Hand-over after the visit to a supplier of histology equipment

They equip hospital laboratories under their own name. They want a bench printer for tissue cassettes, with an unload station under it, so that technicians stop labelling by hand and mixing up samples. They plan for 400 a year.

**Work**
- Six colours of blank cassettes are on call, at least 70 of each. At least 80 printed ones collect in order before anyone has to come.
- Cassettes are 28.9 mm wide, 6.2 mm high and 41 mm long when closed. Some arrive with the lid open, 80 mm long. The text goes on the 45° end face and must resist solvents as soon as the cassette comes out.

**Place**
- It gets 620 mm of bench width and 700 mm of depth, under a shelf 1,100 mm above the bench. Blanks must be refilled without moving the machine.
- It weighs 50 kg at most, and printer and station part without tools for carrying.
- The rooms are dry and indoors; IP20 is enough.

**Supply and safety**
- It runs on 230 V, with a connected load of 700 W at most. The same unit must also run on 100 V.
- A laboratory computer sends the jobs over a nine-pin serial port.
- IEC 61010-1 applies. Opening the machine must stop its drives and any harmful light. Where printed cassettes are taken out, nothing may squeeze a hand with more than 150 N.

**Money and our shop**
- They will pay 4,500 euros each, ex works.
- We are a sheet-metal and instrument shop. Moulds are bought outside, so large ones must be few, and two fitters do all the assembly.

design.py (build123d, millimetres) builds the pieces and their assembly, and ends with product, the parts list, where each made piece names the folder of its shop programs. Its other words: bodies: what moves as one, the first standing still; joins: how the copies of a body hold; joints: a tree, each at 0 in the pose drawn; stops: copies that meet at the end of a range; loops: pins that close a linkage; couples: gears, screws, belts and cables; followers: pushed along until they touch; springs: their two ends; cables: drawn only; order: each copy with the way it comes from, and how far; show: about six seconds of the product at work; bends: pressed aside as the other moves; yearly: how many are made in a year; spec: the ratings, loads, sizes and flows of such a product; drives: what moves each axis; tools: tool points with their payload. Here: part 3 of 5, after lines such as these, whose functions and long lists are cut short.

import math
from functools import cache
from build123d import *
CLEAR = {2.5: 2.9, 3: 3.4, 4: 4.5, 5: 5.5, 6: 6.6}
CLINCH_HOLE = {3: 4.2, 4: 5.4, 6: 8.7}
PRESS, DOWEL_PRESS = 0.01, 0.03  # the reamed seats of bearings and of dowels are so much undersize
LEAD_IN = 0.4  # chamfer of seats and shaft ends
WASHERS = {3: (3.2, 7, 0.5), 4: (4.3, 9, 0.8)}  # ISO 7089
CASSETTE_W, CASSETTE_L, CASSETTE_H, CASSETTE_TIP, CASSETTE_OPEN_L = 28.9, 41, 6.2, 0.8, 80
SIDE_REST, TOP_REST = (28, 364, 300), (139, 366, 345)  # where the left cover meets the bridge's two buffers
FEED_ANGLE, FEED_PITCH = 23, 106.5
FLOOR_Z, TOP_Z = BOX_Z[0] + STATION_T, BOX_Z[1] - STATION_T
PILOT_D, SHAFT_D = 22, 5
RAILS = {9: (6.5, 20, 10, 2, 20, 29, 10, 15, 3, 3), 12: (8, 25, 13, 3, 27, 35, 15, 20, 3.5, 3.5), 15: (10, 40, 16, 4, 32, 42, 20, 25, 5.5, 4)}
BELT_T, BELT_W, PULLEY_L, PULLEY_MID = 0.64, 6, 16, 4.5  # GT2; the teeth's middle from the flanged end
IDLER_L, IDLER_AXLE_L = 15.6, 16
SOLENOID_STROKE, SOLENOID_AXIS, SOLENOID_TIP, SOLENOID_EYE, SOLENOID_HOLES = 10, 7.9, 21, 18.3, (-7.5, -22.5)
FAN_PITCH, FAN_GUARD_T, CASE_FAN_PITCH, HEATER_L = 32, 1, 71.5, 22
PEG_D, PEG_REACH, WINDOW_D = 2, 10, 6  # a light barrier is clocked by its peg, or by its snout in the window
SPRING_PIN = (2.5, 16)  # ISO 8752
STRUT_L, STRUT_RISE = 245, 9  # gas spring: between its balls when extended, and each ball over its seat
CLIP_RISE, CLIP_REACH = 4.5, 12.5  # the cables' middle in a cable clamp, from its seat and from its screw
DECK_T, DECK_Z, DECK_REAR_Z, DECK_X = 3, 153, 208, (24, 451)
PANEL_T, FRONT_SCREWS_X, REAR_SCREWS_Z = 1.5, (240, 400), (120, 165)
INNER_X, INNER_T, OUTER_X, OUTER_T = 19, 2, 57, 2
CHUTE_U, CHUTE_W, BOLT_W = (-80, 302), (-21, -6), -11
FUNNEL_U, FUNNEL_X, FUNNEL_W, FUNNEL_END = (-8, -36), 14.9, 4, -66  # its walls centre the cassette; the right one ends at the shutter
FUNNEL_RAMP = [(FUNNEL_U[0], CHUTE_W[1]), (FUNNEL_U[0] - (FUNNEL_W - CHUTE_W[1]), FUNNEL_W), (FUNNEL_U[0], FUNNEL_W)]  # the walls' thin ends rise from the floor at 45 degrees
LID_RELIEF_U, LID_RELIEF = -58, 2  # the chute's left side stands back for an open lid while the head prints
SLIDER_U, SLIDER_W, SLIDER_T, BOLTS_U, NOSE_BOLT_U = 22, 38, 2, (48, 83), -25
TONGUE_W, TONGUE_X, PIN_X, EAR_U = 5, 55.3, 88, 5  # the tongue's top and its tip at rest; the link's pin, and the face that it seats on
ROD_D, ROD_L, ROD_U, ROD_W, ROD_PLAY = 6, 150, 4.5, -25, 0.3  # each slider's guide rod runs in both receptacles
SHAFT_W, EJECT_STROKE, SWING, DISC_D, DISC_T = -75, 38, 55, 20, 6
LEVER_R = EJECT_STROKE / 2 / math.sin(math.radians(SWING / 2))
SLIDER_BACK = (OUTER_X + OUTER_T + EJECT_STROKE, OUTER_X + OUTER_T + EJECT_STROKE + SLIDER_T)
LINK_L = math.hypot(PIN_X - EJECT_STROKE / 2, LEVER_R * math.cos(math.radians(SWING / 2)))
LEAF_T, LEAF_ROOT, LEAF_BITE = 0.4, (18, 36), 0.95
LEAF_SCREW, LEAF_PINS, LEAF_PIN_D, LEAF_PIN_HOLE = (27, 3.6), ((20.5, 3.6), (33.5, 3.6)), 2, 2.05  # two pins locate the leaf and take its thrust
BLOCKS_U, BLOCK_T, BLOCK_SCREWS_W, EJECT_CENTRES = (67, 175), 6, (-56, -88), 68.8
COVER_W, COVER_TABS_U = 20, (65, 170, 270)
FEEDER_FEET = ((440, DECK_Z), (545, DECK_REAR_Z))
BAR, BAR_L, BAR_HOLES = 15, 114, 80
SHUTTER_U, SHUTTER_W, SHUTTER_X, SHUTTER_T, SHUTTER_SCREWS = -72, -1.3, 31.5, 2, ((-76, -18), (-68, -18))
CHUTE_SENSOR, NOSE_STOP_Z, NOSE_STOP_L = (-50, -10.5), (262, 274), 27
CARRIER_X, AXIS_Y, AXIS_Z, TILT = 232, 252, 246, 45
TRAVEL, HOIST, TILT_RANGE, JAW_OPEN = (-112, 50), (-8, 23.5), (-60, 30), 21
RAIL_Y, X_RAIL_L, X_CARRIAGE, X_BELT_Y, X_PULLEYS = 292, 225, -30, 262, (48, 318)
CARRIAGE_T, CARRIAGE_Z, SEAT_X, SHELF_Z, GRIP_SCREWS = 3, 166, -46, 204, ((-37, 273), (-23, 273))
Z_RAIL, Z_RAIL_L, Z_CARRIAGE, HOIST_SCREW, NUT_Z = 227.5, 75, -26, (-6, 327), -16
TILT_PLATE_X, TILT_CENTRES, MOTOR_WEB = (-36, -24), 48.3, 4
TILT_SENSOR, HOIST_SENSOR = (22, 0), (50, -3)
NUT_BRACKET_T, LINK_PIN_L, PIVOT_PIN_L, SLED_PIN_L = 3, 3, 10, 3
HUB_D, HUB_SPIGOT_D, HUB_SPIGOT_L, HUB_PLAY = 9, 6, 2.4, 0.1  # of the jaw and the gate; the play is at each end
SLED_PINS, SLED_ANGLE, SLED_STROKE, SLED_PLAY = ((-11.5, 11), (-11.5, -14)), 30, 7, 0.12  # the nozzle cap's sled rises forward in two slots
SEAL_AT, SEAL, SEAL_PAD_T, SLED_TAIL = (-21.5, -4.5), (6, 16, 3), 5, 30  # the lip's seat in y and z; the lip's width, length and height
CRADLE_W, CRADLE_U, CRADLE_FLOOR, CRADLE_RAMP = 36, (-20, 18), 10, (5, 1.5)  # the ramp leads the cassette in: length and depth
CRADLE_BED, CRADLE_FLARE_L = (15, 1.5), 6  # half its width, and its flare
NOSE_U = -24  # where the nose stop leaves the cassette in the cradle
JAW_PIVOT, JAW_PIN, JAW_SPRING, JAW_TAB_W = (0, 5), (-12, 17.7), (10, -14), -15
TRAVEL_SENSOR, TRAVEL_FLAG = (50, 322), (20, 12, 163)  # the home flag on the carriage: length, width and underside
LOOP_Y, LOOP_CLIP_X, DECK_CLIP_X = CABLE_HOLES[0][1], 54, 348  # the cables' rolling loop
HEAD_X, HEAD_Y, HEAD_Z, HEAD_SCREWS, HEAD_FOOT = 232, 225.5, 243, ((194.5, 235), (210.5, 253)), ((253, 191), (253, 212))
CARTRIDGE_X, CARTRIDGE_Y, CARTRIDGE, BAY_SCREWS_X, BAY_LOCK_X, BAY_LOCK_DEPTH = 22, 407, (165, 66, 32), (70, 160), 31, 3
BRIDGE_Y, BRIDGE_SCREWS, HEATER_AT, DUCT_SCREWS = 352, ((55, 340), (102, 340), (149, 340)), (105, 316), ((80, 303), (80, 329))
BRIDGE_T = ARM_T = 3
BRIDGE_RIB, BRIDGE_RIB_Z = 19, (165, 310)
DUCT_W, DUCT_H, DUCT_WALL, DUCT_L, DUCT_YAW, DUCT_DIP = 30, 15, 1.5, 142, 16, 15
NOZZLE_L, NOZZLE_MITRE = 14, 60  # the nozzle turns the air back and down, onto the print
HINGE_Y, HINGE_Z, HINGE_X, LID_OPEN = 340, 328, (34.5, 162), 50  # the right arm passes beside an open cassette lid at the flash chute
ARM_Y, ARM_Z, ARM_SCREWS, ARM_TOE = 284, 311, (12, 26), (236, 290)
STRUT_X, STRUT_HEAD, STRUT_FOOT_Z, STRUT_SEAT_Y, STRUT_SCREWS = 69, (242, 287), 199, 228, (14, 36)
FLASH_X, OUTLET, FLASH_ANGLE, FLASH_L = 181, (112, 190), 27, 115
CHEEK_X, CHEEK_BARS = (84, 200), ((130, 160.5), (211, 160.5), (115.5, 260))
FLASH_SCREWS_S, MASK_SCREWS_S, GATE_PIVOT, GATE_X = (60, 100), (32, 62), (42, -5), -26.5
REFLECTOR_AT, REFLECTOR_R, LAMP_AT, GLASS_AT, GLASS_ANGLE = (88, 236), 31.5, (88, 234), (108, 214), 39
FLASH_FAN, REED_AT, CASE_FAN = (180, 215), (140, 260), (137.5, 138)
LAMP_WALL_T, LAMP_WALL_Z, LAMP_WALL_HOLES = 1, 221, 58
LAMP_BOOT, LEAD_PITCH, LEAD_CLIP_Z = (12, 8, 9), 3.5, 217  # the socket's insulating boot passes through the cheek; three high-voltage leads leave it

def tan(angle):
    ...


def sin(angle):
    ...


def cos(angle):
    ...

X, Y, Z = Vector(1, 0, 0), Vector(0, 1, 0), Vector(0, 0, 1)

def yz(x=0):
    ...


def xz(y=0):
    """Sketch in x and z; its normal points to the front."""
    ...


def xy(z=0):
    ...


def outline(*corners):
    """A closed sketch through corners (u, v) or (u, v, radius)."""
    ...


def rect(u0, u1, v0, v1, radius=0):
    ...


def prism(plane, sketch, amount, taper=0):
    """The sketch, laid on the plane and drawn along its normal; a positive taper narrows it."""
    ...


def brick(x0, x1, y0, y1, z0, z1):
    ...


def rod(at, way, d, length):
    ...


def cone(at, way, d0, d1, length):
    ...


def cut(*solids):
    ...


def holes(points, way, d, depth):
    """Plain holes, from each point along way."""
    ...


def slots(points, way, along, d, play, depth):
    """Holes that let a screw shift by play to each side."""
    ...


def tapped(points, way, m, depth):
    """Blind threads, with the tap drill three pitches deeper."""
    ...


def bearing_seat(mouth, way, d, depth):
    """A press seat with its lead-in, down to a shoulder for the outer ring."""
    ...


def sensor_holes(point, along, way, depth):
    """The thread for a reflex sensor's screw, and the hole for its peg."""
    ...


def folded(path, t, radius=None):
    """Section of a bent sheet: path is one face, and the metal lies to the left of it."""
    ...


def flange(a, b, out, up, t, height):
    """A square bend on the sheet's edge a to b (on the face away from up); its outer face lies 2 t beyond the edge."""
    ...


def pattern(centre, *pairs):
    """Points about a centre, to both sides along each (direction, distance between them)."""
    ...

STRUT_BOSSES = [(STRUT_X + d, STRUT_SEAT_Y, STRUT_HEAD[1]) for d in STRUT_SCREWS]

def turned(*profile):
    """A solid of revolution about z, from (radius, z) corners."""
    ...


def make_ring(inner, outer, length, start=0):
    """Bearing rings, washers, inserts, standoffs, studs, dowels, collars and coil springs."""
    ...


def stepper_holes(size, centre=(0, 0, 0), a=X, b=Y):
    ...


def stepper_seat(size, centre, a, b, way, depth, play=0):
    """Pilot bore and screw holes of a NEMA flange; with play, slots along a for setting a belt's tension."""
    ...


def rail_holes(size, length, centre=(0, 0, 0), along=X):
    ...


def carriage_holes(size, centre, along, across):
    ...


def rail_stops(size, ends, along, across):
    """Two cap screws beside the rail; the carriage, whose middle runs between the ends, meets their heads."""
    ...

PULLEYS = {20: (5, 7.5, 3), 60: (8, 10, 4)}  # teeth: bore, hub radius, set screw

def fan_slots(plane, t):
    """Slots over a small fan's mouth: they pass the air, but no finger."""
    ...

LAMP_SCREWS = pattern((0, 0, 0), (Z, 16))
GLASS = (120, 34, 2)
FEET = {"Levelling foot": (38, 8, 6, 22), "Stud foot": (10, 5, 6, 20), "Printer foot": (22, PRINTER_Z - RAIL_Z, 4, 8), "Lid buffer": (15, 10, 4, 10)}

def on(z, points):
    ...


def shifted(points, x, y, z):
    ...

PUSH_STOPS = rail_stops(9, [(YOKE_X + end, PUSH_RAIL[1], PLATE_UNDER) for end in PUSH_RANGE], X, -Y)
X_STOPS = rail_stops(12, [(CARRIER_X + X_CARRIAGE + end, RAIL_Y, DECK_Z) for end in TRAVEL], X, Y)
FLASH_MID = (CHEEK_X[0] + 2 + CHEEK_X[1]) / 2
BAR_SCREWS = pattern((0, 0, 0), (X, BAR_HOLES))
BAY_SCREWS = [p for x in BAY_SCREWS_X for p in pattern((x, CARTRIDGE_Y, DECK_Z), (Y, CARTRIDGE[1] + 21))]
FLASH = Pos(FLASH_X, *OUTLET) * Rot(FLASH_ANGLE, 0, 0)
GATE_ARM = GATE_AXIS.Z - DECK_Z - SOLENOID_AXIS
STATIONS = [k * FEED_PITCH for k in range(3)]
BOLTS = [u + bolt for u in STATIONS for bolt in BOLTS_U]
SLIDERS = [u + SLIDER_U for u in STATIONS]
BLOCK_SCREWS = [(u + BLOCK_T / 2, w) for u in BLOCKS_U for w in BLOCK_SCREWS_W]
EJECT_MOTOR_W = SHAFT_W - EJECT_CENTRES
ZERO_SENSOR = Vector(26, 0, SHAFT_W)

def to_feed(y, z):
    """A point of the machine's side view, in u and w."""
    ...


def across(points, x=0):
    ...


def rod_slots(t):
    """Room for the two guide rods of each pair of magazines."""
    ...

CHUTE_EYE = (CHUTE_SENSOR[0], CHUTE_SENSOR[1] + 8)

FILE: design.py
def make_chute():
    with BuildPart() as chute:
        add(brick(-INNER_X, INNER_X, *CHUTE_U, *CHUTE_W))
        for side, last in ((-1, CHUTE_U[0]), (1, FUNNEL_END)):
            wall = outline((side * INNER_X, FUNNEL_U[0]), (side * FUNNEL_X, FUNNEL_U[1]), (side * FUNNEL_X, last), (side * INNER_X, last))
            add(prism(xy(CHUTE_W[1]), wall, FUNNEL_W - CHUTE_W[1]))
            tapped([(side * INNER_X, u, BOLT_W) for u in BOLTS + SLIDERS + [NOSE_BOLT_U]], X * -side, 4, 11)
        cut(prism(yz(-INNER_X), outline(*FUNNEL_RAMP), 2 * INNER_X))
        cut(brick(-INNER_X, LID_RELIEF - INNER_X, CHUTE_U[0], LID_RELIEF_U, CHUTE_W[0], FUNNEL_W))
        tapped(across([*SHUTTER_SCREWS, CHUTE_SENSOR], INNER_X), -X, 3, 7)
        holes(across([CHUTE_EYE], INNER_X), -X, WINDOW_D, INNER_X - FUNNEL_X)
    return chute.part


def make_chute_cover():
    with BuildPart() as cover:
        add(brick(-INNER_X, INNER_X, 0, 290, COVER_W, COVER_W + 2))
        add([brick(-INNER_X - INNER_T + 0.3, INNER_X + INNER_T - 0.3, u - 8, u + 8, COVER_W, COVER_W + 2) for u in COVER_TABS_U])
    return cover.part


def inner_plate(nose):
    add(prism(yz(0), outline((-15, -31.5, 4), (CHUTE_U[1], -31.5, 3), (CHUTE_U[1], 27, 3), (-15, 27, 4), (-35, 4, 4), *nose), INNER_T))
    holes(across([(u, BOLT_W) for u in BOLTS + [NOSE_BOLT_U]]), X, CLEAR[4], INNER_T)
    holes(across([(u, BOLT_W) for u in SLIDERS]), X, 5.2, INNER_T)
    rod_slots(INNER_T)
    cut(*[brick(0, INNER_T, u - 1.5, u + CASSETTE_OPEN_L + 2.5, -2, 8) for u in STATIONS])
    cut(*[brick(0, INNER_T, u - 8.1, u + 8.1, COVER_W - 0.1, COVER_W + 2.1) for u in COVER_TABS_U])


def make_left_inner_plate():
    with BuildPart() as plate:
        inner_plate([(LID_RELIEF_U, 4, 2), (LID_RELIEF_U, -18, 2), (-30, -18, 4)])
    return plate.part


NOSE_STOP_Y = AXIS_Y + NOSE_U * cos(FEED_ANGLE) - (CRADLE_FLOOR + CASSETTE_TIP) * sin(FEED_ANGLE)  # the cassette's tip, in the cradle at the chute's end


def make_right_inner_plate():
    """Its horn opens the carrier's jaw, and ends in an upright face that the cassette's tip runs against."""
    edge, (low, high) = NOSE_STOP_Y - 2 * INNER_T, NOSE_STOP_Z
    leg = [(*to_feed(edge - 9, high + 14.5), 5), (*to_feed(edge - 9, low), 2), to_feed(edge, low), (*to_feed(edge, high + 12.5), 2)]
    horn = [(-66, 4, 3), (-80, 18.3, 3), *leg, (-87.5, 12.7, 2), (-87.5, -7.2, 1.5), (-82.5, -7.2, 1.5), (-82.5, -2, 1), (-80, -2, 1), (-80, -24, 2), (-25, -24, 3)]
    with BuildPart() as plate:
        inner_plate(horn)
        add(flange(*across([to_feed(edge, low), to_feed(edge, high)], INNER_T), Vector(0, cos(FEED_ANGLE), -sin(FEED_ANGLE)), -X, INNER_T, NOSE_STOP_L))
        holes(across([(SHUTTER_U, SHUTTER_W)]), X, 10, INNER_T)
        holes(across([*SHUTTER_SCREWS, CHUTE_SENSOR]), X, CLEAR[3], INNER_T)
        holes(across([CHUTE_EYE]), X, WINDOW_D, INNER_T)
    return plate.part


def make_outer_plate():
    corners = [(8, 27, 3), (290, 27, 3), (302, -5, 3), (302, -33, 3)]
    for u, (y, z) in list(zip(BLOCKS_U, FEEDER_FEET))[::-1]:
        corners += [(u + 21, -33, 4), (u + 21, -100, 10), to_feed(y + 10, z), to_feed(y - 10, z), (u - 15, -100, 10), (u - 15, -33, 4)]
    with BuildPart() as plate:
        add(prism(yz(0), outline(*corners, (-8, -33, 3), (-8, -10, 3)), OUTER_T))
        holes(across([(u, BOLT_W) for u in BOLTS] + [to_feed(y, z + BAR / 2) for y, z in FEEDER_FEET]), X, CLEAR[4], OUTER_T)
        holes(across([(u, BOLT_W) for u in SLIDERS]), X, 8, OUTER_T)
        holes(across(BLOCK_SCREWS), X, CLEAR[3], OUTER_T)
        rod_slots(OUTER_T)
        cut(*[brick(0, OUTER_T, u - SLIDER_W / 2 - 0.6, u + SLIDER_W / 2 + 0.6, TONGUE_W - 2 * SLIDER_T - 0.7, TONGUE_W + 0.7) for u in SLIDERS])  # for the tongue and its bend
    return plate.part


def make_slider():
    """A tongue as wide as the cassette is long, a back for the guide rod and the spring, and an arm with an ear for the link."""
    t, (back, rear), half, edge = SLIDER_T, SLIDER_BACK, SLIDER_W / 2, EAR_U - 2 * SLIDER_T
    knee, low, high = ROD_W - 7, SHAFT_W - 7, SHAFT_W + 7
    with BuildPart() as slider:
        add(prism(xz(half), folded([(rear, knee), (rear, TONGUE_W), (TONGUE_X, TONGUE_W)], t), SLIDER_W))
        add(prism(yz(back), outline((half, knee), (-half, knee), (-half, low, 6), (edge, low), (edge, high + 6, 6)), t))
        add(flange((rear, edge, low), (rear, edge, high), Y, -X, t, rear - PIN_X + 5))
        holes([(PIN_X, EAR_U, SHAFT_W)], -Y, 3, t)
        holes([(rear, 0, BOLT_W)], -X, 5.5, t)
        holes([(rear, ROD_U, ROD_W)], -X, CLEAR[3], t)
    return slider.part


def make_guide_rod():
    r = ROD_D / 2
    with BuildPart() as guide_rod:
        add(turned((0, 0), (r, 0), (r, ROD_L - 1), (r - 1, ROD_L), (0, ROD_L)))
        tapped([(0, 0, 0)], Z, 3, 8)
    return guide_rod.part


def make_link():
    with BuildPart() as link:
        add(prism(xy(), rect(-4.5, LINK_L + 4.5, -4.5, 4.5, 4.5), 2))
        holes([(0, 0, 0), (LINK_L, 0, 0)], Z, 4.2, 2)
    return link.part


def make_outer_disc():
    """The free half of a freewheel, with its lever along x."""
    with BuildPart() as disc:
        add(prism(xy(), outline((-11, -11, 10), (8, -11, 10), (LEVER_R + 5, -5, 4.5), (LEVER_R + 5, 5, 4.5), (33, 11, 5), (-11, 11, 10)), -DISC_T))
        holes([(0, 0, 0)], -Z, 8.1, DISC_T)
        holes([(LEVER_R, 0, 0)], -Z, 4, DISC_T)  # for the link pin's insert
        holes(on(0, [LEAF_SCREW]), -Z, 3, DISC_T)
        holes(on(0, LEAF_PINS), -Z, LEAF_PIN_D, DISC_T)
    return disc.part


def make_inner_disc():
    """The half on the shaft: turned forward, its notch on +y pushes the leaf's tip; turned back, it slips under the leaf."""
    r = DISC_D / 2
    with BuildPart() as disc:
        add(rod((0, 0, 0), Z, DISC_D, DISC_T))
        cut(brick(0, r, r - 1.8, r + 1, 0, DISC_T))
        holes([(0, 0, 0)], Z, 8, DISC_T)
        holes([(-r, 0, DISC_T / 2)], X, SPRING_PIN[0], DISC_D)
    return disc.part


def make_leaf():
    """Unstrained: the inner disc lifts its tip by LEAF_BITE."""
    t, face, (root, end) = LEAF_T, DISC_D / 2 - LEAF_BITE + LEAF_T, LEAF_ROOT
    with BuildPart() as leaf:
        add(prism(yz(root), folded([(0.5, 0), (face, 0), (face, 6.3)], t, 4 * t), end - root))
        add(brick(0, root, face - t, face, 2.3, 6.3))
        holes(on(0, [LEAF_SCREW]), Z, 3.2, t)
        holes(on(0, LEAF_PINS), Z, LEAF_PIN_HOLE, t)
    return leaf.part


RETURN_SPRING = {"wire": 0.45, "outer": 7, "active_coils": 32, "free_length": 120, "fitted_length": SLIDER_BACK[0] - INNER_X - INNER_T}
JAW_COIL = {"wire": 0.4, "outer": 4.5, "active_coils": 10, "free_length": 21.5, "fitted_length": -JAW_TAB_W}


def make_coil(spring):
    return make_ring(spring["outer"] - 2 * spring["wire"], spring["outer"], spring["fitted_length"])


def make_return_spring():
    return make_coil(RETURN_SPRING)


def make_jaw_spring():
    return make_coil(JAW_COIL)


SHAFT_U, FLAG_U = (-3, 249), BLOCKS_U[0] - 6


def freewheel_place(k, side):
    """Its number, the u of its outer disc's face, and the ways of its lever and of its cross pin; each notch stands 60 degrees on from the last."""
    number, angle = 2 * k + (side > 0) + 1, SWING / 2 - 90 * side
    notch = angle + 60 * number - 90
    return number, SLIDERS[k] + (-1 if side > 0 else -14), Vector(cos(angle), 0, sin(angle)), Vector(cos(notch), 0, sin(notch))


def make_ejector_shaft():
    """Its cross holes time the six inner discs and the flag."""
    length, wheels = SHAFT_U[1] - SHAFT_U[0], [freewheel_place(k, side) for k in range(len(STATIONS)) for side in (-1, 1)]
    with BuildPart() as shaft:
        add(turned((0, 0), (4 - LEAD_IN, 0), (4, LEAD_IN), (4, length - LEAD_IN), (4 - LEAD_IN, length), (0, length)))
        for u, way in [(face - 0.5, pin) for _, face, _, pin in wheels] + [(FLAG_U, Z)]:
            way = Vector(way.X, -way.Z, 0)
            holes([Z * (u - DISC_T / 2 - SHAFT_U[0]) - way * 4], way, SPRING_PIN[0], 8)
    return shaft.part


def make_flag():
    with BuildPart() as flag:
        add([rod((0, 0, 0), Z, DISC_D, DISC_T), prism(xy(), rect(0, 21, -3, 3, 1), DISC_T)])
        holes([(0, 0, 0)], Z, 8, DISC_T)
        holes([(0, -DISC_D / 2, DISC_T / 2)], Y, SPRING_PIN[0], DISC_D)
    return flag.part


def bearing_block(lower, mouth, way):
    high, low = BLOCK_SCREWS_W[0] + 6, BLOCK_SCREWS_W[1] - 6
    add(prism(xz(BLOCK_T), outline((OUTER_X, low), (OUTER_X, high), (-OUTER_X, high), (-OUTER_X, low), *lower), BLOCK_T))
    bearing_seat((0, mouth, SHAFT_W), way, 16, 5)  # bearing 688
    holes([(0, 0, SHAFT_W)], Y, 14, BLOCK_T)
    for side in (-1, 1):
        tapped([(side * OUTER_X, BLOCK_T / 2, w) for w in BLOCK_SCREWS_W], X * -side, 3, 8)


def make_front_block():
    with BuildPart() as block:
        bearing_block([], 0, Y)
        sensor_holes(ZERO_SENSOR, -X, Y, BLOCK_T)
    return block.part


def make_rear_block():
    low, end = BLOCK_SCREWS_W[1] - 6, EJECT_MOTOR_W - 22
    with BuildPart() as block:
        bearing_block([(-23, low, 6), (-23, end, 4), (23, end, 4), (23, low, 6)], BLOCK_T, -Y)
        holes([(0, 0, EJECT_MOTOR_W)], Y, PILOT_D + 1.5, BLOCK_T)  # wide, like the screw holes, for setting the belt's tension
        holes(stepper_holes(17, (0, 0, EJECT_MOTOR_W), X, Z), Y, CLEAR[4], BLOCK_T)
    return block.part


SHUTTER_SEAT = SHUTTER_W - SOLENOID_AXIS
SHUTTER_SOLENOID_SCREWS = [Vector(SHUTTER_X - x, SHUTTER_U, SHUTTER_SEAT) for x in SOLENOID_HOLES]


def make_shutter_bracket():
    """It carries the solenoid whose plunger bars the chute."""
    x, t = INNER_X + INNER_T, SHUTTER_T
    with BuildPart() as bracket:
        add(prism(xz(SHUTTER_U + 8), folded([(SHUTTER_X + 30, SHUTTER_SEAT), (x, SHUTTER_SEAT), (x, -23)], t), 16))
        holes(across(SHUTTER_SCREWS, x), X, CLEAR[3], t)
        holes(SHUTTER_SOLENOID_SCREWS, -Z, CLEAR[3], t)
    return bracket.part


# ---- Carrier
HOIST_Y = RAIL_Y - AXIS_Y
Z_RAIL_AT = Vector(SEAT_X, RAIL_Y, Z_RAIL)
Z_STOPS = rail_stops(9, [(SEAT_X, RAIL_Y, AXIS_Z + Z_CARRIAGE + end) for end in HOIST], Z, -Y)
CARRIAGE_SCREWS = carriage_holes(12, (X_CARRIAGE, RAIL_Y, CARRIAGE_Z), X, Y)
HOIST_SCREWS = carriage_holes(9, (0, HOIST_Y, Z_CARRIAGE), Z, Y)
HOIST_NUT = Vector(HOIST_SCREW[0], HOIST_SCREW[1] - AXIS_Y, NUT_Z)
TILT_FRONT = -16
LOOP_CLIP = Vector(LOOP_CLIP_X, LOOP_Y - CLIP_REACH, SHELF_Z + CARRIAGE_T)

def make_carriage():
    t, back = CARRIAGE_T, SEAT_X - CARRIAGE_T
    y0, y1, (sx, sy) = RAIL_Y - 15, RAIL_Y + 16, HOIST_SCREW
    with BuildPart() as carriage:
        add(prism(xz(y1), folded([(back, Z_RAIL + Z_RAIL_L / 2 + 2), (back, CARRIAGE_Z), (X_CARRIAGE + 14, CARRIAGE_Z)], t), y1 - y0))
        add(brick(X_CARRIAGE - 11.5, X_CARRIAGE + 14, X_BELT_Y + 6, y0, CARRIAGE_Z, CARRIAGE_Z + t))
        add(brick(back, SEAT_X, y1, sy, CARRIAGE_Z + 9, SHELF_Z - 8))
        add(prism(xz(sy + 16), folded([(sx + 16, SHELF_Z + t), (back, SHELF_Z + t), (back, CARRIAGE_Z + 9)], t), 32))
        add(prism(xy(SHELF_Z), outline((sx + 16, LOOP_CLIP.Y - 5), (LOOP_CLIP_X + 6, LOOP_CLIP.Y - 5, 3), (LOOP_CLIP_X + 6, LOOP_Y + 8.5, 3), (LOOP_CLIP_X - 6, LOOP_Y + 8.5), (sx + 16, sy + 16)), t))  # tongue for the cables
        length, width, under = TRAVEL_FLAG
        add(prism(xz(TRAVEL_SENSOR[1] + width / 2), folded([(SEAT_X - length, under), (SEAT_X, under), (SEAT_X, CARRIAGE_Z + 9)], t), width))  # home flag
        holes([LOOP_CLIP], -Z, 3, t)
        holes(CARRIAGE_SCREWS + on(CARRIAGE_Z, GRIP_SCREWS), Z, CLEAR[3], t)
        holes([*rail_holes(9, Z_RAIL_L, Z_RAIL_AT, Z), *Z_STOPS], -X, 3, t)
        stepper_seat(11, (sx, sy, SHELF_Z), X, Y, Z, t)
    return carriage.part


def make_tilt_plate():
    """From the tilt axis: two bearings, the motor's recess below, the hoist carriage behind."""
    (x0, x1), low = TILT_PLATE_X, -TILT_CENTRES - 15
    with BuildPart() as plate:
        add(prism(yz(x0), outline((TILT_FRONT, low, 2), (16, low, 2), (16, -44, 6), (56, -44, 3), (56, 11, 3), (16, 11, 6), (11, 16, 4), (TILT_FRONT, 16, 3)), x1 - x0))
        cut(prism(yz(x0 + MOTOR_WEB), rect(-30, 21, -90, -TILT_CENTRES + 15, 6), 10))
        bearing_seat((x1, 0, 0), -X, 16, 10)  # two bearings 688
        holes([(x1, 0, 0)], -X, 14, 12)
        stepper_seat(11, (x0, 0, -TILT_CENTRES), Y, Z, X, MOTOR_WEB)
        holes(on_x(x0, HOIST_SCREWS), X, CLEAR[3], 12)
        sensor_holes((x0, *TILT_SENSOR), -Y, X, 12)
        sensor_holes((x0, *HOIST_SENSOR), Z, X, 12)
        holes(across(SLED_PINS, x0), X, 3, 12)
    return plate.part


def on_x(x, points):
    return [Vector(x, p.Y, p.Z) for p in points]


def make_nut_bracket():
    x, t, (nx, ny, nz) = TILT_PLATE_X[1], NUT_BRACKET_T, HOIST_NUT
    with BuildPart() as bracket:
        add(brick(x, x + t, HOIST_Y - 12, ny + 11, Z_CARRIAGE - 4, Z_CARRIAGE + 6))
        add(brick(x, x + t, HOIST_Y - 12, HOIST_Y + 13, Z_CARRIAGE - 10, Z_CARRIAGE + 10))
        add(prism(xz(ny + 12), folded([(nx + 8, nz + t), (x, nz + t), (x, Z_CARRIAGE - 4)], t), 24))
        holes(on_x(x, HOIST_SCREWS), X, CLEAR[3], t)
        holes([HOIST_NUT], Z, 6, t)
        holes(pattern(HOIST_NUT, (Y, 14)), Z, CLEAR[3], t)
    return bracket.part


TILT_SHAFT = (29, 35, 47)  # from the pulley's end: the collar's two faces, and the far end


def make_tilt_shaft():
    """Along z from the pulley's end; the collar bears on the inner ring, and the cradle on the collar."""
    (journal, shoulder, length), c = TILT_SHAFT, LEAD_IN
    with BuildPart() as shaft:
        add(turned((0, 0), (4 - c, 0), (4, c), (4, journal), (5, journal), (5, shoulder), (4, shoulder), (4, length - c), (4 - c, length), (0, length)))
    return shaft.part


def flared(half, flare, start, end, length):
    """Plan of a channel along y that widens toward its end."""
    right = [(half, start), (half, end - length), (half + flare, end)]
    return outline(*right, *[(-x, y) for x, y in right[::-1]])


def make_cradle():
    half, (u0, u1), (length, depth) = CRADLE_W / 2, CRADLE_U, CRADLE_RAMP
    with BuildPart() as cradle:
        add(brick(-half, half, u0, u1, -8, CRADLE_FLOOR + 4))
        bed = prism(xy(CRADLE_FLOOR - depth), flared(*CRADLE_BED, u0, u1, CRADLE_FLARE_L), 10)
        floor = outline((u0, CRADLE_FLOOR), (u1 - length, CRADLE_FLOOR), (u1, CRADLE_FLOOR - depth), (u1, -8), (u0, -8))
        cut(bed.cut(prism(yz(-half), floor, CRADLE_W)))
        cut(rod((-half, 0, 0), X, 8, 13).fuse(cone((13 - half, 0, 0), X, 8, 0, 2.4), cone((-half, 0, 0), X, 8 + 2 * LEAD_IN, 8, LEAD_IN)))
        holes([(6 - half, u1, 0)], -Y, 3, u1 - 3)
        tapped([(half, *JAW_PIVOT)], -X, 3, 8.5)
        cut(rod((*JAW_SPRING, -8), Z, 5, 8).fuse(cone((*JAW_SPRING, 0), Z, 5, 0, 1.5)))
    return cradle.part


JAW_X = CRADLE_W / 2 + 0.5


def make_jaw():
    """A rocker beside the cradle: its pin presses the cassette down, its tab takes the spring, and its tail meets the horns."""
    u, foot = JAW_SPRING[1], JAW_TAB_W + 2
    with BuildPart() as jaw:
        add(prism(yz(JAW_X), outline((u - 5, foot), (u + 5, foot), (u + 5, -4, 2), (4, -1, 3), (17, 7, 2), (17, 12, 2), (-4, 12, 2), (-6, 22, 3), (-15, 22, 3), (u - 5, 2, 3)), 2))
        add(flange((JAW_X + 2, u - 5, foot), (JAW_X + 2, u + 5, foot), -Z, -X, 2, JAW_X + 6 - JAW_SPRING[0]))
        holes([(JAW_X, *JAW_PIVOT)], X, HUB_SPIGOT_D - DOWEL_PRESS, 2)
        holes([(JAW_X, *JAW_PIN)], X, 3 - DOWEL_PRESS, 2)
    return jaw.part


HUB_L, HUB_BORE = PIVOT_PIN_L - 2 * HUB_PLAY, 4.03


def make_pivot_hub():
    """From the spigot's end, which stands out of the sheet as its thrust face."""
    bore, r, c = HUB_BORE / 2, HUB_SPIGOT_D / 2, LEAD_IN
    with BuildPart() as hub:
        add(turned((bore, 0), (r - c, 0), (r, c), (r, HUB_SPIGOT_L), (HUB_D / 2, HUB_SPIGOT_L), (HUB_D / 2, HUB_L), (bore, HUB_L)))
    return hub.part


SLED_WAY, SLED_X = Vector(0, -sin(SLED_ANGLE), cos(SLED_ANGLE)), (TILT_PLATE_X[1] + SLED_PLAY, TILT_PLATE_X[1] + SLED_PIN_L - SLED_PLAY)
SLED_SLOTS = [p - SLED_WAY * (SLED_STROKE / 2) for p in across(SLED_PINS, SLED_X[0])]


def make_seal_holder():
    """The capping sled: a wing that hangs on two pins beside the tilt plate, a pad for the lip, and a tail that lands on the head bracket."""
    (y, z), (x0, x1), back, half = SEAL_AT, SLED_X, SEAL_AT[0] + SEAL_PAD_T, SEAL[1] / 2 + 2
    wing = outline((y, z - SLED_TAIL, 2), (back, z - SLED_TAIL, 2), (back, -25, 3.5), (-3.5, -25, 3), (-3.5, -12), (-5.6, -5, 6), (-5.6, 1.5, 3.5), (-3.5, 4.5, 2), (-8, 16, 3), (-16, 16, 3), (y, z + half + 2, 2))
    with BuildPart() as holder:
        add(prism(yz(x0), wing, x1 - x0))
        add(brick(TILT_PLATE_X[0], x0, y, back, z - half, z + half))
        slots(SLED_SLOTS, X, SLED_WAY, 4.1, SLED_STROKE / 2 - 0.05, x1 - x0)
    return holder.part


def lip_room():
    width, length, height = SEAL
    return prism(xy(1), rect(0.7 - width / 2, width / 2 - 0.7, 0.7 - length / 2, length / 2 - 0.7, 1.3), height - 1, -15)


def make_sealing_lip():
    """A cup with a flared rim, which gives 0.3 on the nozzle plate."""
    width, length, height = SEAL
    with BuildPart() as lip:
        add(prism(xy(), rect(-width / 2, width / 2, -length / 2, length / 2, 2), height, -15))
        cut(lip_room())
    return lip.part


# ---- Ink, drying and curing
HEAD_CLIP = Vector(HEAD_X + 9, 201.5, 210)


def make_head_bracket():
    """Its horn catches the capping sled."""
    x, horn = HEAD_X + 6, HEAD_Z - 3 - SLED_TAIL
    with BuildPart() as bracket:
        add(prism(xz(HEAD_Y - 5), folded([(x, HEAD_Z + 18), (x, DECK_Z), (x + 24, DECK_Z)], 3), 38))
        add(prism(yz(x), outline((HEAD_Y - 5, horn), (HEAD_Y - 5, horn - 22), (HEAD_Y + 8, horn - 8, 2), (HEAD_Y + 8, horn, 0.5)), 3))
        holes(across(HEAD_SCREWS, x), X, CLEAR[3], 3)
        holes([HEAD_CLIP], -X, 3, 3)
        slots(on(DECK_Z, HEAD_FOOT), Z, Y, CLEAR[4], 1, 3)  # they set the gap to the cassette, 1.9 as drawn
    return bracket.part


BAY_TOP = DECK_Z + CARTRIDGE[2] + 1


def make_cartridge_bay():
    y0, y1 = (CARTRIDGE_Y + side * (CARTRIDGE[1] / 2 + 0.5) for side in (-1, 1))
    with BuildPart() as bay:
        add(prism(yz(CARTRIDGE_X + 2), folded([(y0 - 14.5, DECK_Z), (y0, DECK_Z), (y0, BAY_TOP), (y1, BAY_TOP), (y1, DECK_Z), (y1 + 14.5, DECK_Z)], PANEL_T), 156))
        holes(BAY_SCREWS, Z, CLEAR[3], PANEL_T)
        holes([(BAY_LOCK_X, CARTRIDGE_Y, BAY_TOP)], Z, CLINCH_HOLE[4], PANEL_T)
    return bay.part


EARS = ((HINGE_X[0] + ARM_T + 0.5, -X), (HINGE_X[1] - 0.5, X))  # the outer faces of the bridge's ears, and where these look
HEATER_SCREWS = pattern((HEATER_AT[0], BRIDGE_Y, HEATER_AT[1]), (X, FAN_PITCH), (Z, FAN_PITCH))
OPEN_HEAD = (Vector(STRUT_HEAD) - Vector(HINGE_Y, HINGE_Z)).rotate(Axis.Z, -LID_OPEN) + Vector(HINGE_Y, HINGE_Z)
STRUT_FOOT = (OPEN_HEAD.X - math.sqrt(STRUT_L**2 - (OPEN_HEAD.Y - STRUT_FOOT_Z) ** 2), STRUT_FOOT_Z)  # the gas spring ends the lid's travel


def make_bridge():
    """A channel that carries the lid's hinges, the dryer, and two buffers for the left cover."""
    t, ((x0, _), (x1, _)), low, high = BRIDGE_T, EARS, HINGE_Z - 7, HINGE_Z + 7
    y, (rest_x, rest_y, rest_z) = BRIDGE_Y + t, TOP_REST
    seat = rest_z - FEET["Lid buffer"][1]
    with BuildPart() as bridge:
        add(prism(yz(x0 + 2 * t), folded([(y - 21, DECK_Z), (y, DECK_Z), (y, HEATER_AT[1] + 23)], t), x1 - x0 - 4 * t))
        cut(brick(rest_x - 11, rest_x + 11, BRIDGE_Y, y, seat - 2 * t, rest_z), brick(rest_x, x1, BRIDGE_Y, y, high, rest_z))
        add(flange((rest_x - 8, BRIDGE_Y, seat - 2 * t), (rest_x + 8, BRIDGE_Y, seat - 2 * t), Z, Y, t, rest_y + 8 - BRIDGE_Y))
        for x, out in ((x0 + 2 * t, -X), (x1 - 2 * t, X)):
            add(flange(*[(x, BRIDGE_Y, z) for z in BRIDGE_RIB_Z], out, Y, t, BRIDGE_RIB))
        holes([(x0, *SIDE_REST[1:])], X, 4, t)
        holes([(rest_x, rest_y, seat)], -Z, 4, t)
        add(flange((x0 + 2 * t, y, low), (x0 + 2 * t, y, high), -X, -Y, t, 22))
        add(flange((x1 - 2 * t, y, low), (x1 - 2 * t, y, high), X, -Y, t, 22))
        for x, out in EARS:
            holes([(x, HINGE_Y, HINGE_Z)], -out, 5.2, t)
        holes([(HEATER_AT[0], y, HEATER_AT[1])], -Y, 34, t)
        holes(HEATER_SCREWS + [(x, BRIDGE_Y, z) for x, z in DUCT_SCREWS], Y, 3, t)
        holes(on(DECK_Z, BRIDGE_SCREWS), Z, CLEAR[4], t)
    return bridge.part


def make_hinge_arm():
    """A swan neck, from the hinge. Its second flange, further forward, takes the moment off the first one's bosses."""
    t = ARM_T
    (y, z), (toe_y, toe_z) = ((y + 2 * t - HINGE_Y, z - HINGE_Z) for y, z in ((ARM_Y, ARM_Z), ARM_TOE))
    with BuildPart() as arm:
        add(prism(yz(0), outline((6, 6, 5), (-7, 6, 5), (-7, -6), (-16, -30, 3), (-36, z + 6, 4), (y, z + 6), (y, z - 13, 2), (toe_y + 12, toe_z + 5, 4), (toe_y, toe_z + 5), (toe_y, toe_z - 6), (-13, -44, 12), (6, -8, 10)), t))
        add(flange((0, y, z - 6), (0, y, z + 6), -Y, X, t, ARM_SCREWS[1] + 6))
        add(flange((0, toe_y, toe_z - 6), (0, toe_y, toe_z + 5), -Y, X, t, ARM_SCREWS[0] + 6))
        holes([(0, 0, 0)], X, 4, t)  # thread for the hinge pin
        holes([(x, y - 2 * t, z) for x in ARM_SCREWS] + [(ARM_SCREWS[0], toe_y - 2 * t, toe_z)], Y, CLEAR[3], t)
    return arm.part


def make_strut_bracket():
    y, z = STRUT_HEAD
    with BuildPart() as bracket:
        add(prism(xy(z - 7), folded([(STRUT_X, y + 8), (STRUT_X, STRUT_SEAT_Y), (STRUT_X + STRUT_SCREWS[1] + 6, STRUT_SEAT_Y)], ARM_T), 14))
        holes([(STRUT_X, y, z)], X, CLEAR[6], ARM_T)
        holes(STRUT_BOSSES, Y, CLEAR[3], ARM_T)
    return bracket.part


DUCT = Pos(HEATER_AT[0], BRIDGE_Y - 2, HEATER_AT[1]) * Rot(0, 0, 180 + DUCT_YAW) * Rot(-DUCT_DIP, 0, 0)
DUCT_MITRES = {"start": {"mitre": -DUCT_DIP, "bevel": math.degrees(math.atan(-tan(DUCT_YAW) / cos(DUCT_DIP)))}, "end": {"mitre": NOZZLE_MITRE}}
NOZZLE = DUCT * Pos(0, DUCT_L, 0) * Rot(-2 * NOZZLE_MITRE, 0, 0)


def duct_stock(wall):
    return prism(xz(-30), rect(wall - DUCT_W / 2, DUCT_W / 2 - wall, wall - DUCT_H / 2, DUCT_H / 2 - wall, 2 - wall), -DUCT_L - 60)


def make_duct():
    """Along y from the flange, over the carrier."""
    start = DUCT_MITRES["start"]
    with BuildPart() as duct:
        add(duct_stock(0))
        cut(duct_stock(DUCT_WALL))
        split(bisect_by=Plane((0, 0, 0), z_dir=(-tan(start["bevel"]), 1, -tan(start["mitre"]))))
        split(bisect_by=Plane((0, DUCT_L, 0), z_dir=(0, -1, tan(DUCT_MITRES["end"]["mitre"]))))
    return duct.part


def make_duct_nozzle():
    """Along y from its mitre."""
    with BuildPart() as nozzle:
        add(duct_stock(0))
        cut(duct_stock(DUCT_WALL))
        split(bisect_by=Plane((0, 0, 0), z_dir=(0, 1, tan(NOZZLE_MITRE))))
        split(bisect_by=xz(NOZZLE_L))
    return nozzle.part


def make_duct_flange():
    x, z = HEATER_AT
    with BuildPart() as plate:
        add(prism(xz(BRIDGE_Y), rect(DUCT_SCREWS[0][0] - 6, x + 25, z - 20, z + 20, 3), 2))
        cut(prism(xz(BRIDGE_Y), rect(x - 13, x + 13, z - 4.5, z + 4.5, 2), 2))
        holes(HEATER_SCREWS + [(x, BRIDGE_Y, z) for x, z in DUCT_SCREWS], -Y, CLEAR[3], 2)
    return plate.part


GLASS_PLACE = Pos(FLASH_MID, *GLASS_AT) * Rot(GLASS_ANGLE, 0, 0)
FLASH_FAN_SCREWS = pattern((0, *FLASH_FAN), (Y, FAN_PITCH), (Z, FAN_PITCH))
REED_SCREWS, LAMP_COVER_SCREWS = pattern((0, *REED_AT), (Y, 16)), pattern((0, *LAMP_AT), (Y, 38))
LEAD_CLIP = (LAMP_AT[0] - CLIP_REACH, LEAD_CLIP_Z)
FLASH_SCREWS = [(FLASH * Pos(0, s, -5)).position for s in FLASH_SCREWS_S]


def cheek(rear):
    add(prism(yz(0), outline((52, 270, 24), (52, 190, 6), (118, 190, 3), (118, DECK_Z), (219, DECK_Z), *rear), 2))
    holes(across(CHEEK_BARS), X, CLEAR[4], 2)
    cut(Pos(1, *GLASS_AT) * Rot(GLASS_ANGLE, 0, 0) * Solid.make_box(4, GLASS[1] + 3, GLASS[2] + 3).moved(Pos(-2, -GLASS[1] / 2 - 1.5, -GLASS[2] / 2 - 1.5)))


def make_left_cheek():
    with BuildPart() as plate:
        cheek([(219, 250, 6), (160, 270, 10)])
        cut(*fan_slots(yz(0).shift_origin((0, *FLASH_FAN)), 2))
        holes(FLASH_FAN_SCREWS + REED_SCREWS, X, CLINCH_HOLE[3], 2)
        holes(across([STRUT_FOOT]), X, CLEAR[6], 2)
        holes(shifted(LAMP_SCREWS, 0, *LAMP_AT), X, CLEAR[3], 2)
        cut(prism(yz(0).shift_origin((0, *LAMP_AT)), rect(-LAMP_BOOT[0] / 2 - 0.2, LAMP_BOOT[0] / 2 + 0.2, -LAMP_BOOT[1] / 2 - 0.2, LAMP_BOOT[1] / 2 + 0.2), 2))
        holes(across([LEAD_CLIP]), X, 3, 2)
    return plate.part


def make_right_cheek():
    """Its horn opens the carrier's jaw over the flash chute."""
    with BuildPart() as plate:
        cheek([(219, 280, 4), (258, 282, 2), (258, 271.5, 1.5), (265, 271.5, 1.5), (265, 291, 4), (212, 288, 6), (190, 270, 10)])
        holes(on_x(0, FLASH_SCREWS), X, CLEAR[4], 2)
        holes(REED_SCREWS, X, CLINCH_HOLE[3], 2)
        slots(across([LAMP_AT]), X, Y, 11, 8, 2)  # the flash tube is drawn out through it
        holes(LAMP_COVER_SCREWS, X, 3, 2)
    return plate.part


def make_lamp_cover():
    """It keeps the flash from shining through the right cheek's slot."""
    y, z = LAMP_AT
    with BuildPart() as cover:
        add(prism(yz(0), rect(y - 24, y + 24, z - 10, z + 10, 3), 1))
        holes(LAMP_COVER_SCREWS, X, CLEAR[3], 1)
    return cover.part


FLASH_WALLS, FLASH_TOP, MASK_X = (-24, CHEEK_X[1] - FLASH_X), 7.5, -19.6


def make_flash_chute():
    with BuildPart() as chute:
        add(brick(*FLASH_WALLS, 0, FLASH_L, -10, FLASH_TOP))
        cut(prism(xy(), flared(15.25, 1.5, 0, FLASH_L, 12), 10))
        cut(prism(xy(-10), rect(-3.3, 3.3, -10, 14, 3.2), 10))  # for the stop pin
        tapped([(FLASH_WALLS[1], s, -5) for s in FLASH_SCREWS_S], -X, 4, 9)
        tapped([(FLASH_WALLS[0], *GATE_PIVOT)], X, 3, 8.5)
        tapped([(MASK_X, s, FLASH_TOP) for s in MASK_SCREWS_S], -Z, 3, 6)
    return chute.part


def make_mask():
    """It shades all of the cassette but the print."""
    with BuildPart() as mask:
        add(prism(xy(FLASH_TOP), rect(FLASH_WALLS[0], FLASH_WALLS[1] - 0.5, 2, 70, 2), 1))
        cut(prism(xy(FLASH_TOP), rect(-14.5, 14.5, 6, 19, 1), 1))
        holes([(MASK_X, s, FLASH_TOP) for s in MASK_SCREWS_S], Z, CLEAR[3], 1)
        holes([(0, 36, FLASH_TOP)], Z, 6, 1)  # window of the presence sensor
        holes([(0, 44, FLASH_TOP)], Z, CLINCH_HOLE[3], 1)
    return mask.part


STOP_PIN_N = 0  # level with the chute's floor: its end meets the cassette's blunt tip, under the print


def make_gate():
    """The closure across the outlet, and the slotted arm that the solenoid pulls."""
    s, n = GATE_PIVOT
    down = Plane((GATE_X, s, n), x_dir=(0, -sin(FLASH_ANGLE), -cos(FLASH_ANGLE)), z_dir=X)
    with BuildPart() as gate:
        add(prism(yz(GATE_X), outline((1, -8), (s + 6, n - 6, 4), (s + 6, n + 6, 4), (1, 7)), 2))
        add(prism(down, rect(0, GATE_ARM + 6, -4.5, 4.5, 3), 2))
        add(flange((GATE_X, 1, -8), (GATE_X, 1, 7), -Y, X, 2, 16 - GATE_X))
        holes([(GATE_X, s, n)], X, HUB_SPIGOT_D - DOWEL_PRESS, 2)
        cut(prism(down, rect(GATE_ARM - 1.7, GATE_ARM + 2.9, -1.1, 1.1, 1.1), 2))
        holes([(0, -3, STOP_PIN_N)], Y, 3 - DOWEL_PRESS, 2)
    return gate.part


REFLECTOR_T, REFLECTOR_SWEEP, REFLECTOR_APRON = 0.8, 165, 29


def make_reflector():
    """It shuts the lamp in above, in front and, with its apron, below."""
    (y, z), r, t = REFLECTOR_AT, REFLECTOR_R, REFLECTOR_T
    x, bar_y = CHEEK_X[0] + 3, CHEEK_BARS[2][0]
    with BuildPart() as reflector:
        add(brick(x, x + BAR_L - 2, y, bar_y + BAR / 2, z + r, z + r + t))
        add(Solid.revolve(xz(y) * rect(x, x + BAR_L - 2, z + r, z + r + t), REFLECTOR_SWEEP, Axis((0, y, z), X)))
        add(brick(x, x + BAR_L - 2, y, y - REFLECTOR_APRON, z + r, z + r + t).rotate(Axis((0, y, z), X), REFLECTOR_SWEEP))
        holes(shifted(BAR_SCREWS, FLASH_MID, bar_y, z + r), Z, CLEAR[4], t)
    return reflector.part


LAMP_WALL_SCREWS = pattern((FLASH_MID, CHEEK_BARS[2][0] + BAR / 2, CHEEK_BARS[2][1]), (X, LAMP_WALL_HOLES))


def make_lamp_wall():
    """The lamp house's rear wall, from the cross bar down behind the pane's edge; only the pane is left open."""
    y, z = CHEEK_BARS[2]
    with BuildPart() as wall:
        add(prism(xz(y + BAR / 2), rect(CHEEK_X[0] + 2.5, CHEEK_X[1] - 0.5, LAMP_WALL_Z, z + BAR / 2, 1), -LAMP_WALL_T))
        holes(LAMP_WALL_SCREWS, Y, CLEAR[3], LAMP_WALL_T)
    return wall.part


# ---- Putting it together: each copy's place, body and joins, in the order of assembly
PLACES, BODIES, JOINS, ORDER = {}, {"frame": []}, [], []
OPEN = [(ORDER, Location(), "frame")]  # the groups being built: their steps, frame and body
JOINTS, STOPS, LOOPS, COUPLES, SPRINGS, DRIVES, BENDS, FOLLOWERS = ([] for _ in range(8))


def at(point, z=Z, x=None):
    return Location(Plane(Vector(point), x_dir=x, z_dir=z))


def spot(point, frame=None):
    return [round(v, 3) for v in ((OPEN[-1][1] if frame is None else frame) * Pos(Vector(point))).position]


def heading(way, frame=None):
    frame = OPEN[-1][1] if frame is None else frame
    return [round(v, 5) for v in (frame * Pos(Vector(way))).position - frame.position]


def copy_of(name, place=Location(), body=None):
    PLACES.setdefault(name, []).append(OPEN[-1][1] * place)
    copy = f"{name}-{len(PLACES[name])}"
    BODIES.setdefault(body or OPEN[-1][2], []).append(copy)
    return copy


def step(copies, way, travel=60, **more):
    OPEN[-1][0].append({"put": copies, **(more if "in_place" in more else {"from": heading(way), "travel": travel, **more})})
    return copies


def join(kind, copy, *others):
    JOINS.extend([copy, other, kind] for other in others)
    return copy


def put(name, place=Location(), way=Z, travel=60, body=None, **more):
    return step([copy_of(name, place, body)], way, travel, **more)[0]


def fit(name, points, way, travel=60, body=None, z=None, **more):
    """Screws, nuts and pins: one at each point, all coming from one side."""
    return step([copy_of(name, at(p, z or way), body) for p in points], way, travel, **more)


def pressed(name, points, way, into, z=None, body=None, **more):
    """Dowels, clinch nuts, standoffs and studs."""
    return [join("press", copy, into) for copy in fit(name, points, way, 20, body, z, **more)]


def begin(name, frame=Location(), body=None):
    """Starts a group that is built aside."""
    steps = []
    OPEN[-1][0].append({"group": name, "steps": steps})
    OPEN.append((steps, OPEN[-1][1] * frame, body or OPEN[-1][2]))


def end(way, travel, **more):
    OPEN.pop()
    step(["@" + OPEN[-1][0][-1]["group"]], way, travel, **more)


def joint(name, kind, on_body, point, axis, span=None, **more):
    JOINTS.append({"name": name, "type": kind, "on": on_body, "moves": name, "at": spot(point), "axis": heading(axis), **({"range": list(span)} if span else {}), **more})


def stop(name, value, a, b):
    STOPS.append({"joint": name, "at": value, "between": [a, b]})


def drive(name, motor, rated, peak, speed):
    DRIVES.append({"joint": name, "by": list(motor), "rated": rated, "peak": peak, "speed": speed})


def washered(name, m, points, way, travel=60, body=None):
    """Screws, each on a washer."""
    fit(f"Washer M{m}", points, way, travel, body)
    return fit(name, [Vector(p) + way * WASHERS[m][2] for p in points], way, travel, body)


def stepper(name, kind, size, face, way, x, thickness, screw, washers=False):
    """A motor against the back of a plate; way is where its shaft points."""
    place = at(face, way, x)
    motor = step([copy_of(f"{kind} motor", place), copy_of(f"{kind} rotor", place, name)], -way, 170)
    seats = stepper_holes(size, Vector(face) + way * thickness, x, way.cross(x))
    washered(screw, 3, seats, way, 30) if washers else fit(screw, seats, way, 30)
    joint(name, "hinge", OPEN[-1][2], face, way)
    return motor


def pulley(teeth, mid, hub, x, body, seat, way=None):
    """A pulley by the middle of its teeth; its set screw bears on the shaft, seat from the axis."""
    origin = Vector(mid) - hub * PULLEY_MID
    wheel = put(f"Pulley {teeth}", at(origin, hub, x), way or hub, 90, body)
    fit(f"Set screw M{PULLEYS[teeth][2]}x5", [origin + hub * 12.5 + x * (seat + 5)], x, 12, body)
    return wheel


def idler(name, seat, way, hub):
    """On a shoulder screw that seats on two steel washers; a nut holds it behind the 3 mm plate."""
    seat, t = Vector(seat), WASHERS[4][2]
    for k in range(2):
        fit("Washer M4", [seat + way * (k * t)], way)
    middle = seat + way * (IDLER_AXLE_L / 2 + 2 * t)
    wheel = put("Idler", at(middle - hub * (IDLER_L / 2), hub), way, body=name)
    fit("Idler axle", [seat + way * (IDLER_AXLE_L + 2 * t)], way)
    fit("Nylon nut M4", [seat - way * 3], -way, 20)
    joint(name, "hinge", "frame", middle, way)
    return wheel


def earth_stud(sheet, point, way, t):
    """Pressed in from the far face; tag and nut lie on the face at point, which is left bare."""
    point = Vector(point)
    pressed("Stud M4x10", [point - way * t], -way, sheet, z=way)
    put("Earth tag", at(point, way, X), way, 80)
    fit("Nylon nut M4", [point + way], way, 80)


def bushes(name, points, way, sheet):
    for copy in fit(name, points, way, 20):
        join("snap", copy, sheet)


def cable_clamp(point, normal=Z, along=X):
    put("Cable clamp", at(point, normal, along), normal, 30)
    fit("Button screw M3x5", [point + normal * 2], normal, 30)


def guide(size, length, centre, along, normal, carriage_at, body, screw):
    """A profile rail with its screws; the carriage runs on from the rail's end."""
    put(f"Rail {size}x{length}", at(centre, normal, along), normal)
    fit(screw, rail_holes(size, length, Vector(centre) + normal * RAILS[size][8], along), normal, 30)
    return put(f"Carriage {size}x{length}", at(carriage_at, normal, along), along, length + 30, body)


def bearing(name, point, axis, housing, body, way):
    outer, inner = step([copy_of(f"Bearing {name} outer", at(point, axis)), copy_of(f"Bearing {name} inner", at(point, axis), body)], way, 20)
    join("press", outer, housing)
    return inner


def sensor(point, normal, x, name="Reflex sensor", screw="Button screw M3x5"):
    put(name, at(point, normal, x), normal, 20)
    fit(screw, [Vector(point) + normal * 2], normal, 20)


def solenoid(body, place, unit):
    joint(body, "slide", "frame", (place * Pos(0, 0, SOLENOID_AXIS)).position, (place * Pos(-1, 0, 0)).position - place.position, (0, SOLENOID_STROKE))
    for value in (0, SOLENOID_STROKE):
        stop(body, value, *unit)
    drive(body, unit, 0.8, 8, 100)  # pull at the stroke's start and at its end
    return unit


def weld(copy, *others):
    return join("weld", copy, *others)


def with_nuts(name, m, points, side, way, place=Location(), **more):
    """A sheet, with clinch nuts pressed into it from that side before it goes in."""
    begin(f"{name.lower()} {len(PLACES.get(name, [])) + 1}", place)
    sheet = put(name)
    pressed(f"Clinch nut M{m}", points, side, sheet, **more)
    end(way, 60)
    return sheet


def with_foot_nuts(name, points, way):
    return with_nuts(name, 6, on(FLOOR_Z, points), Z, way, path=[[0, 0, 20], [0, 130, 0]])
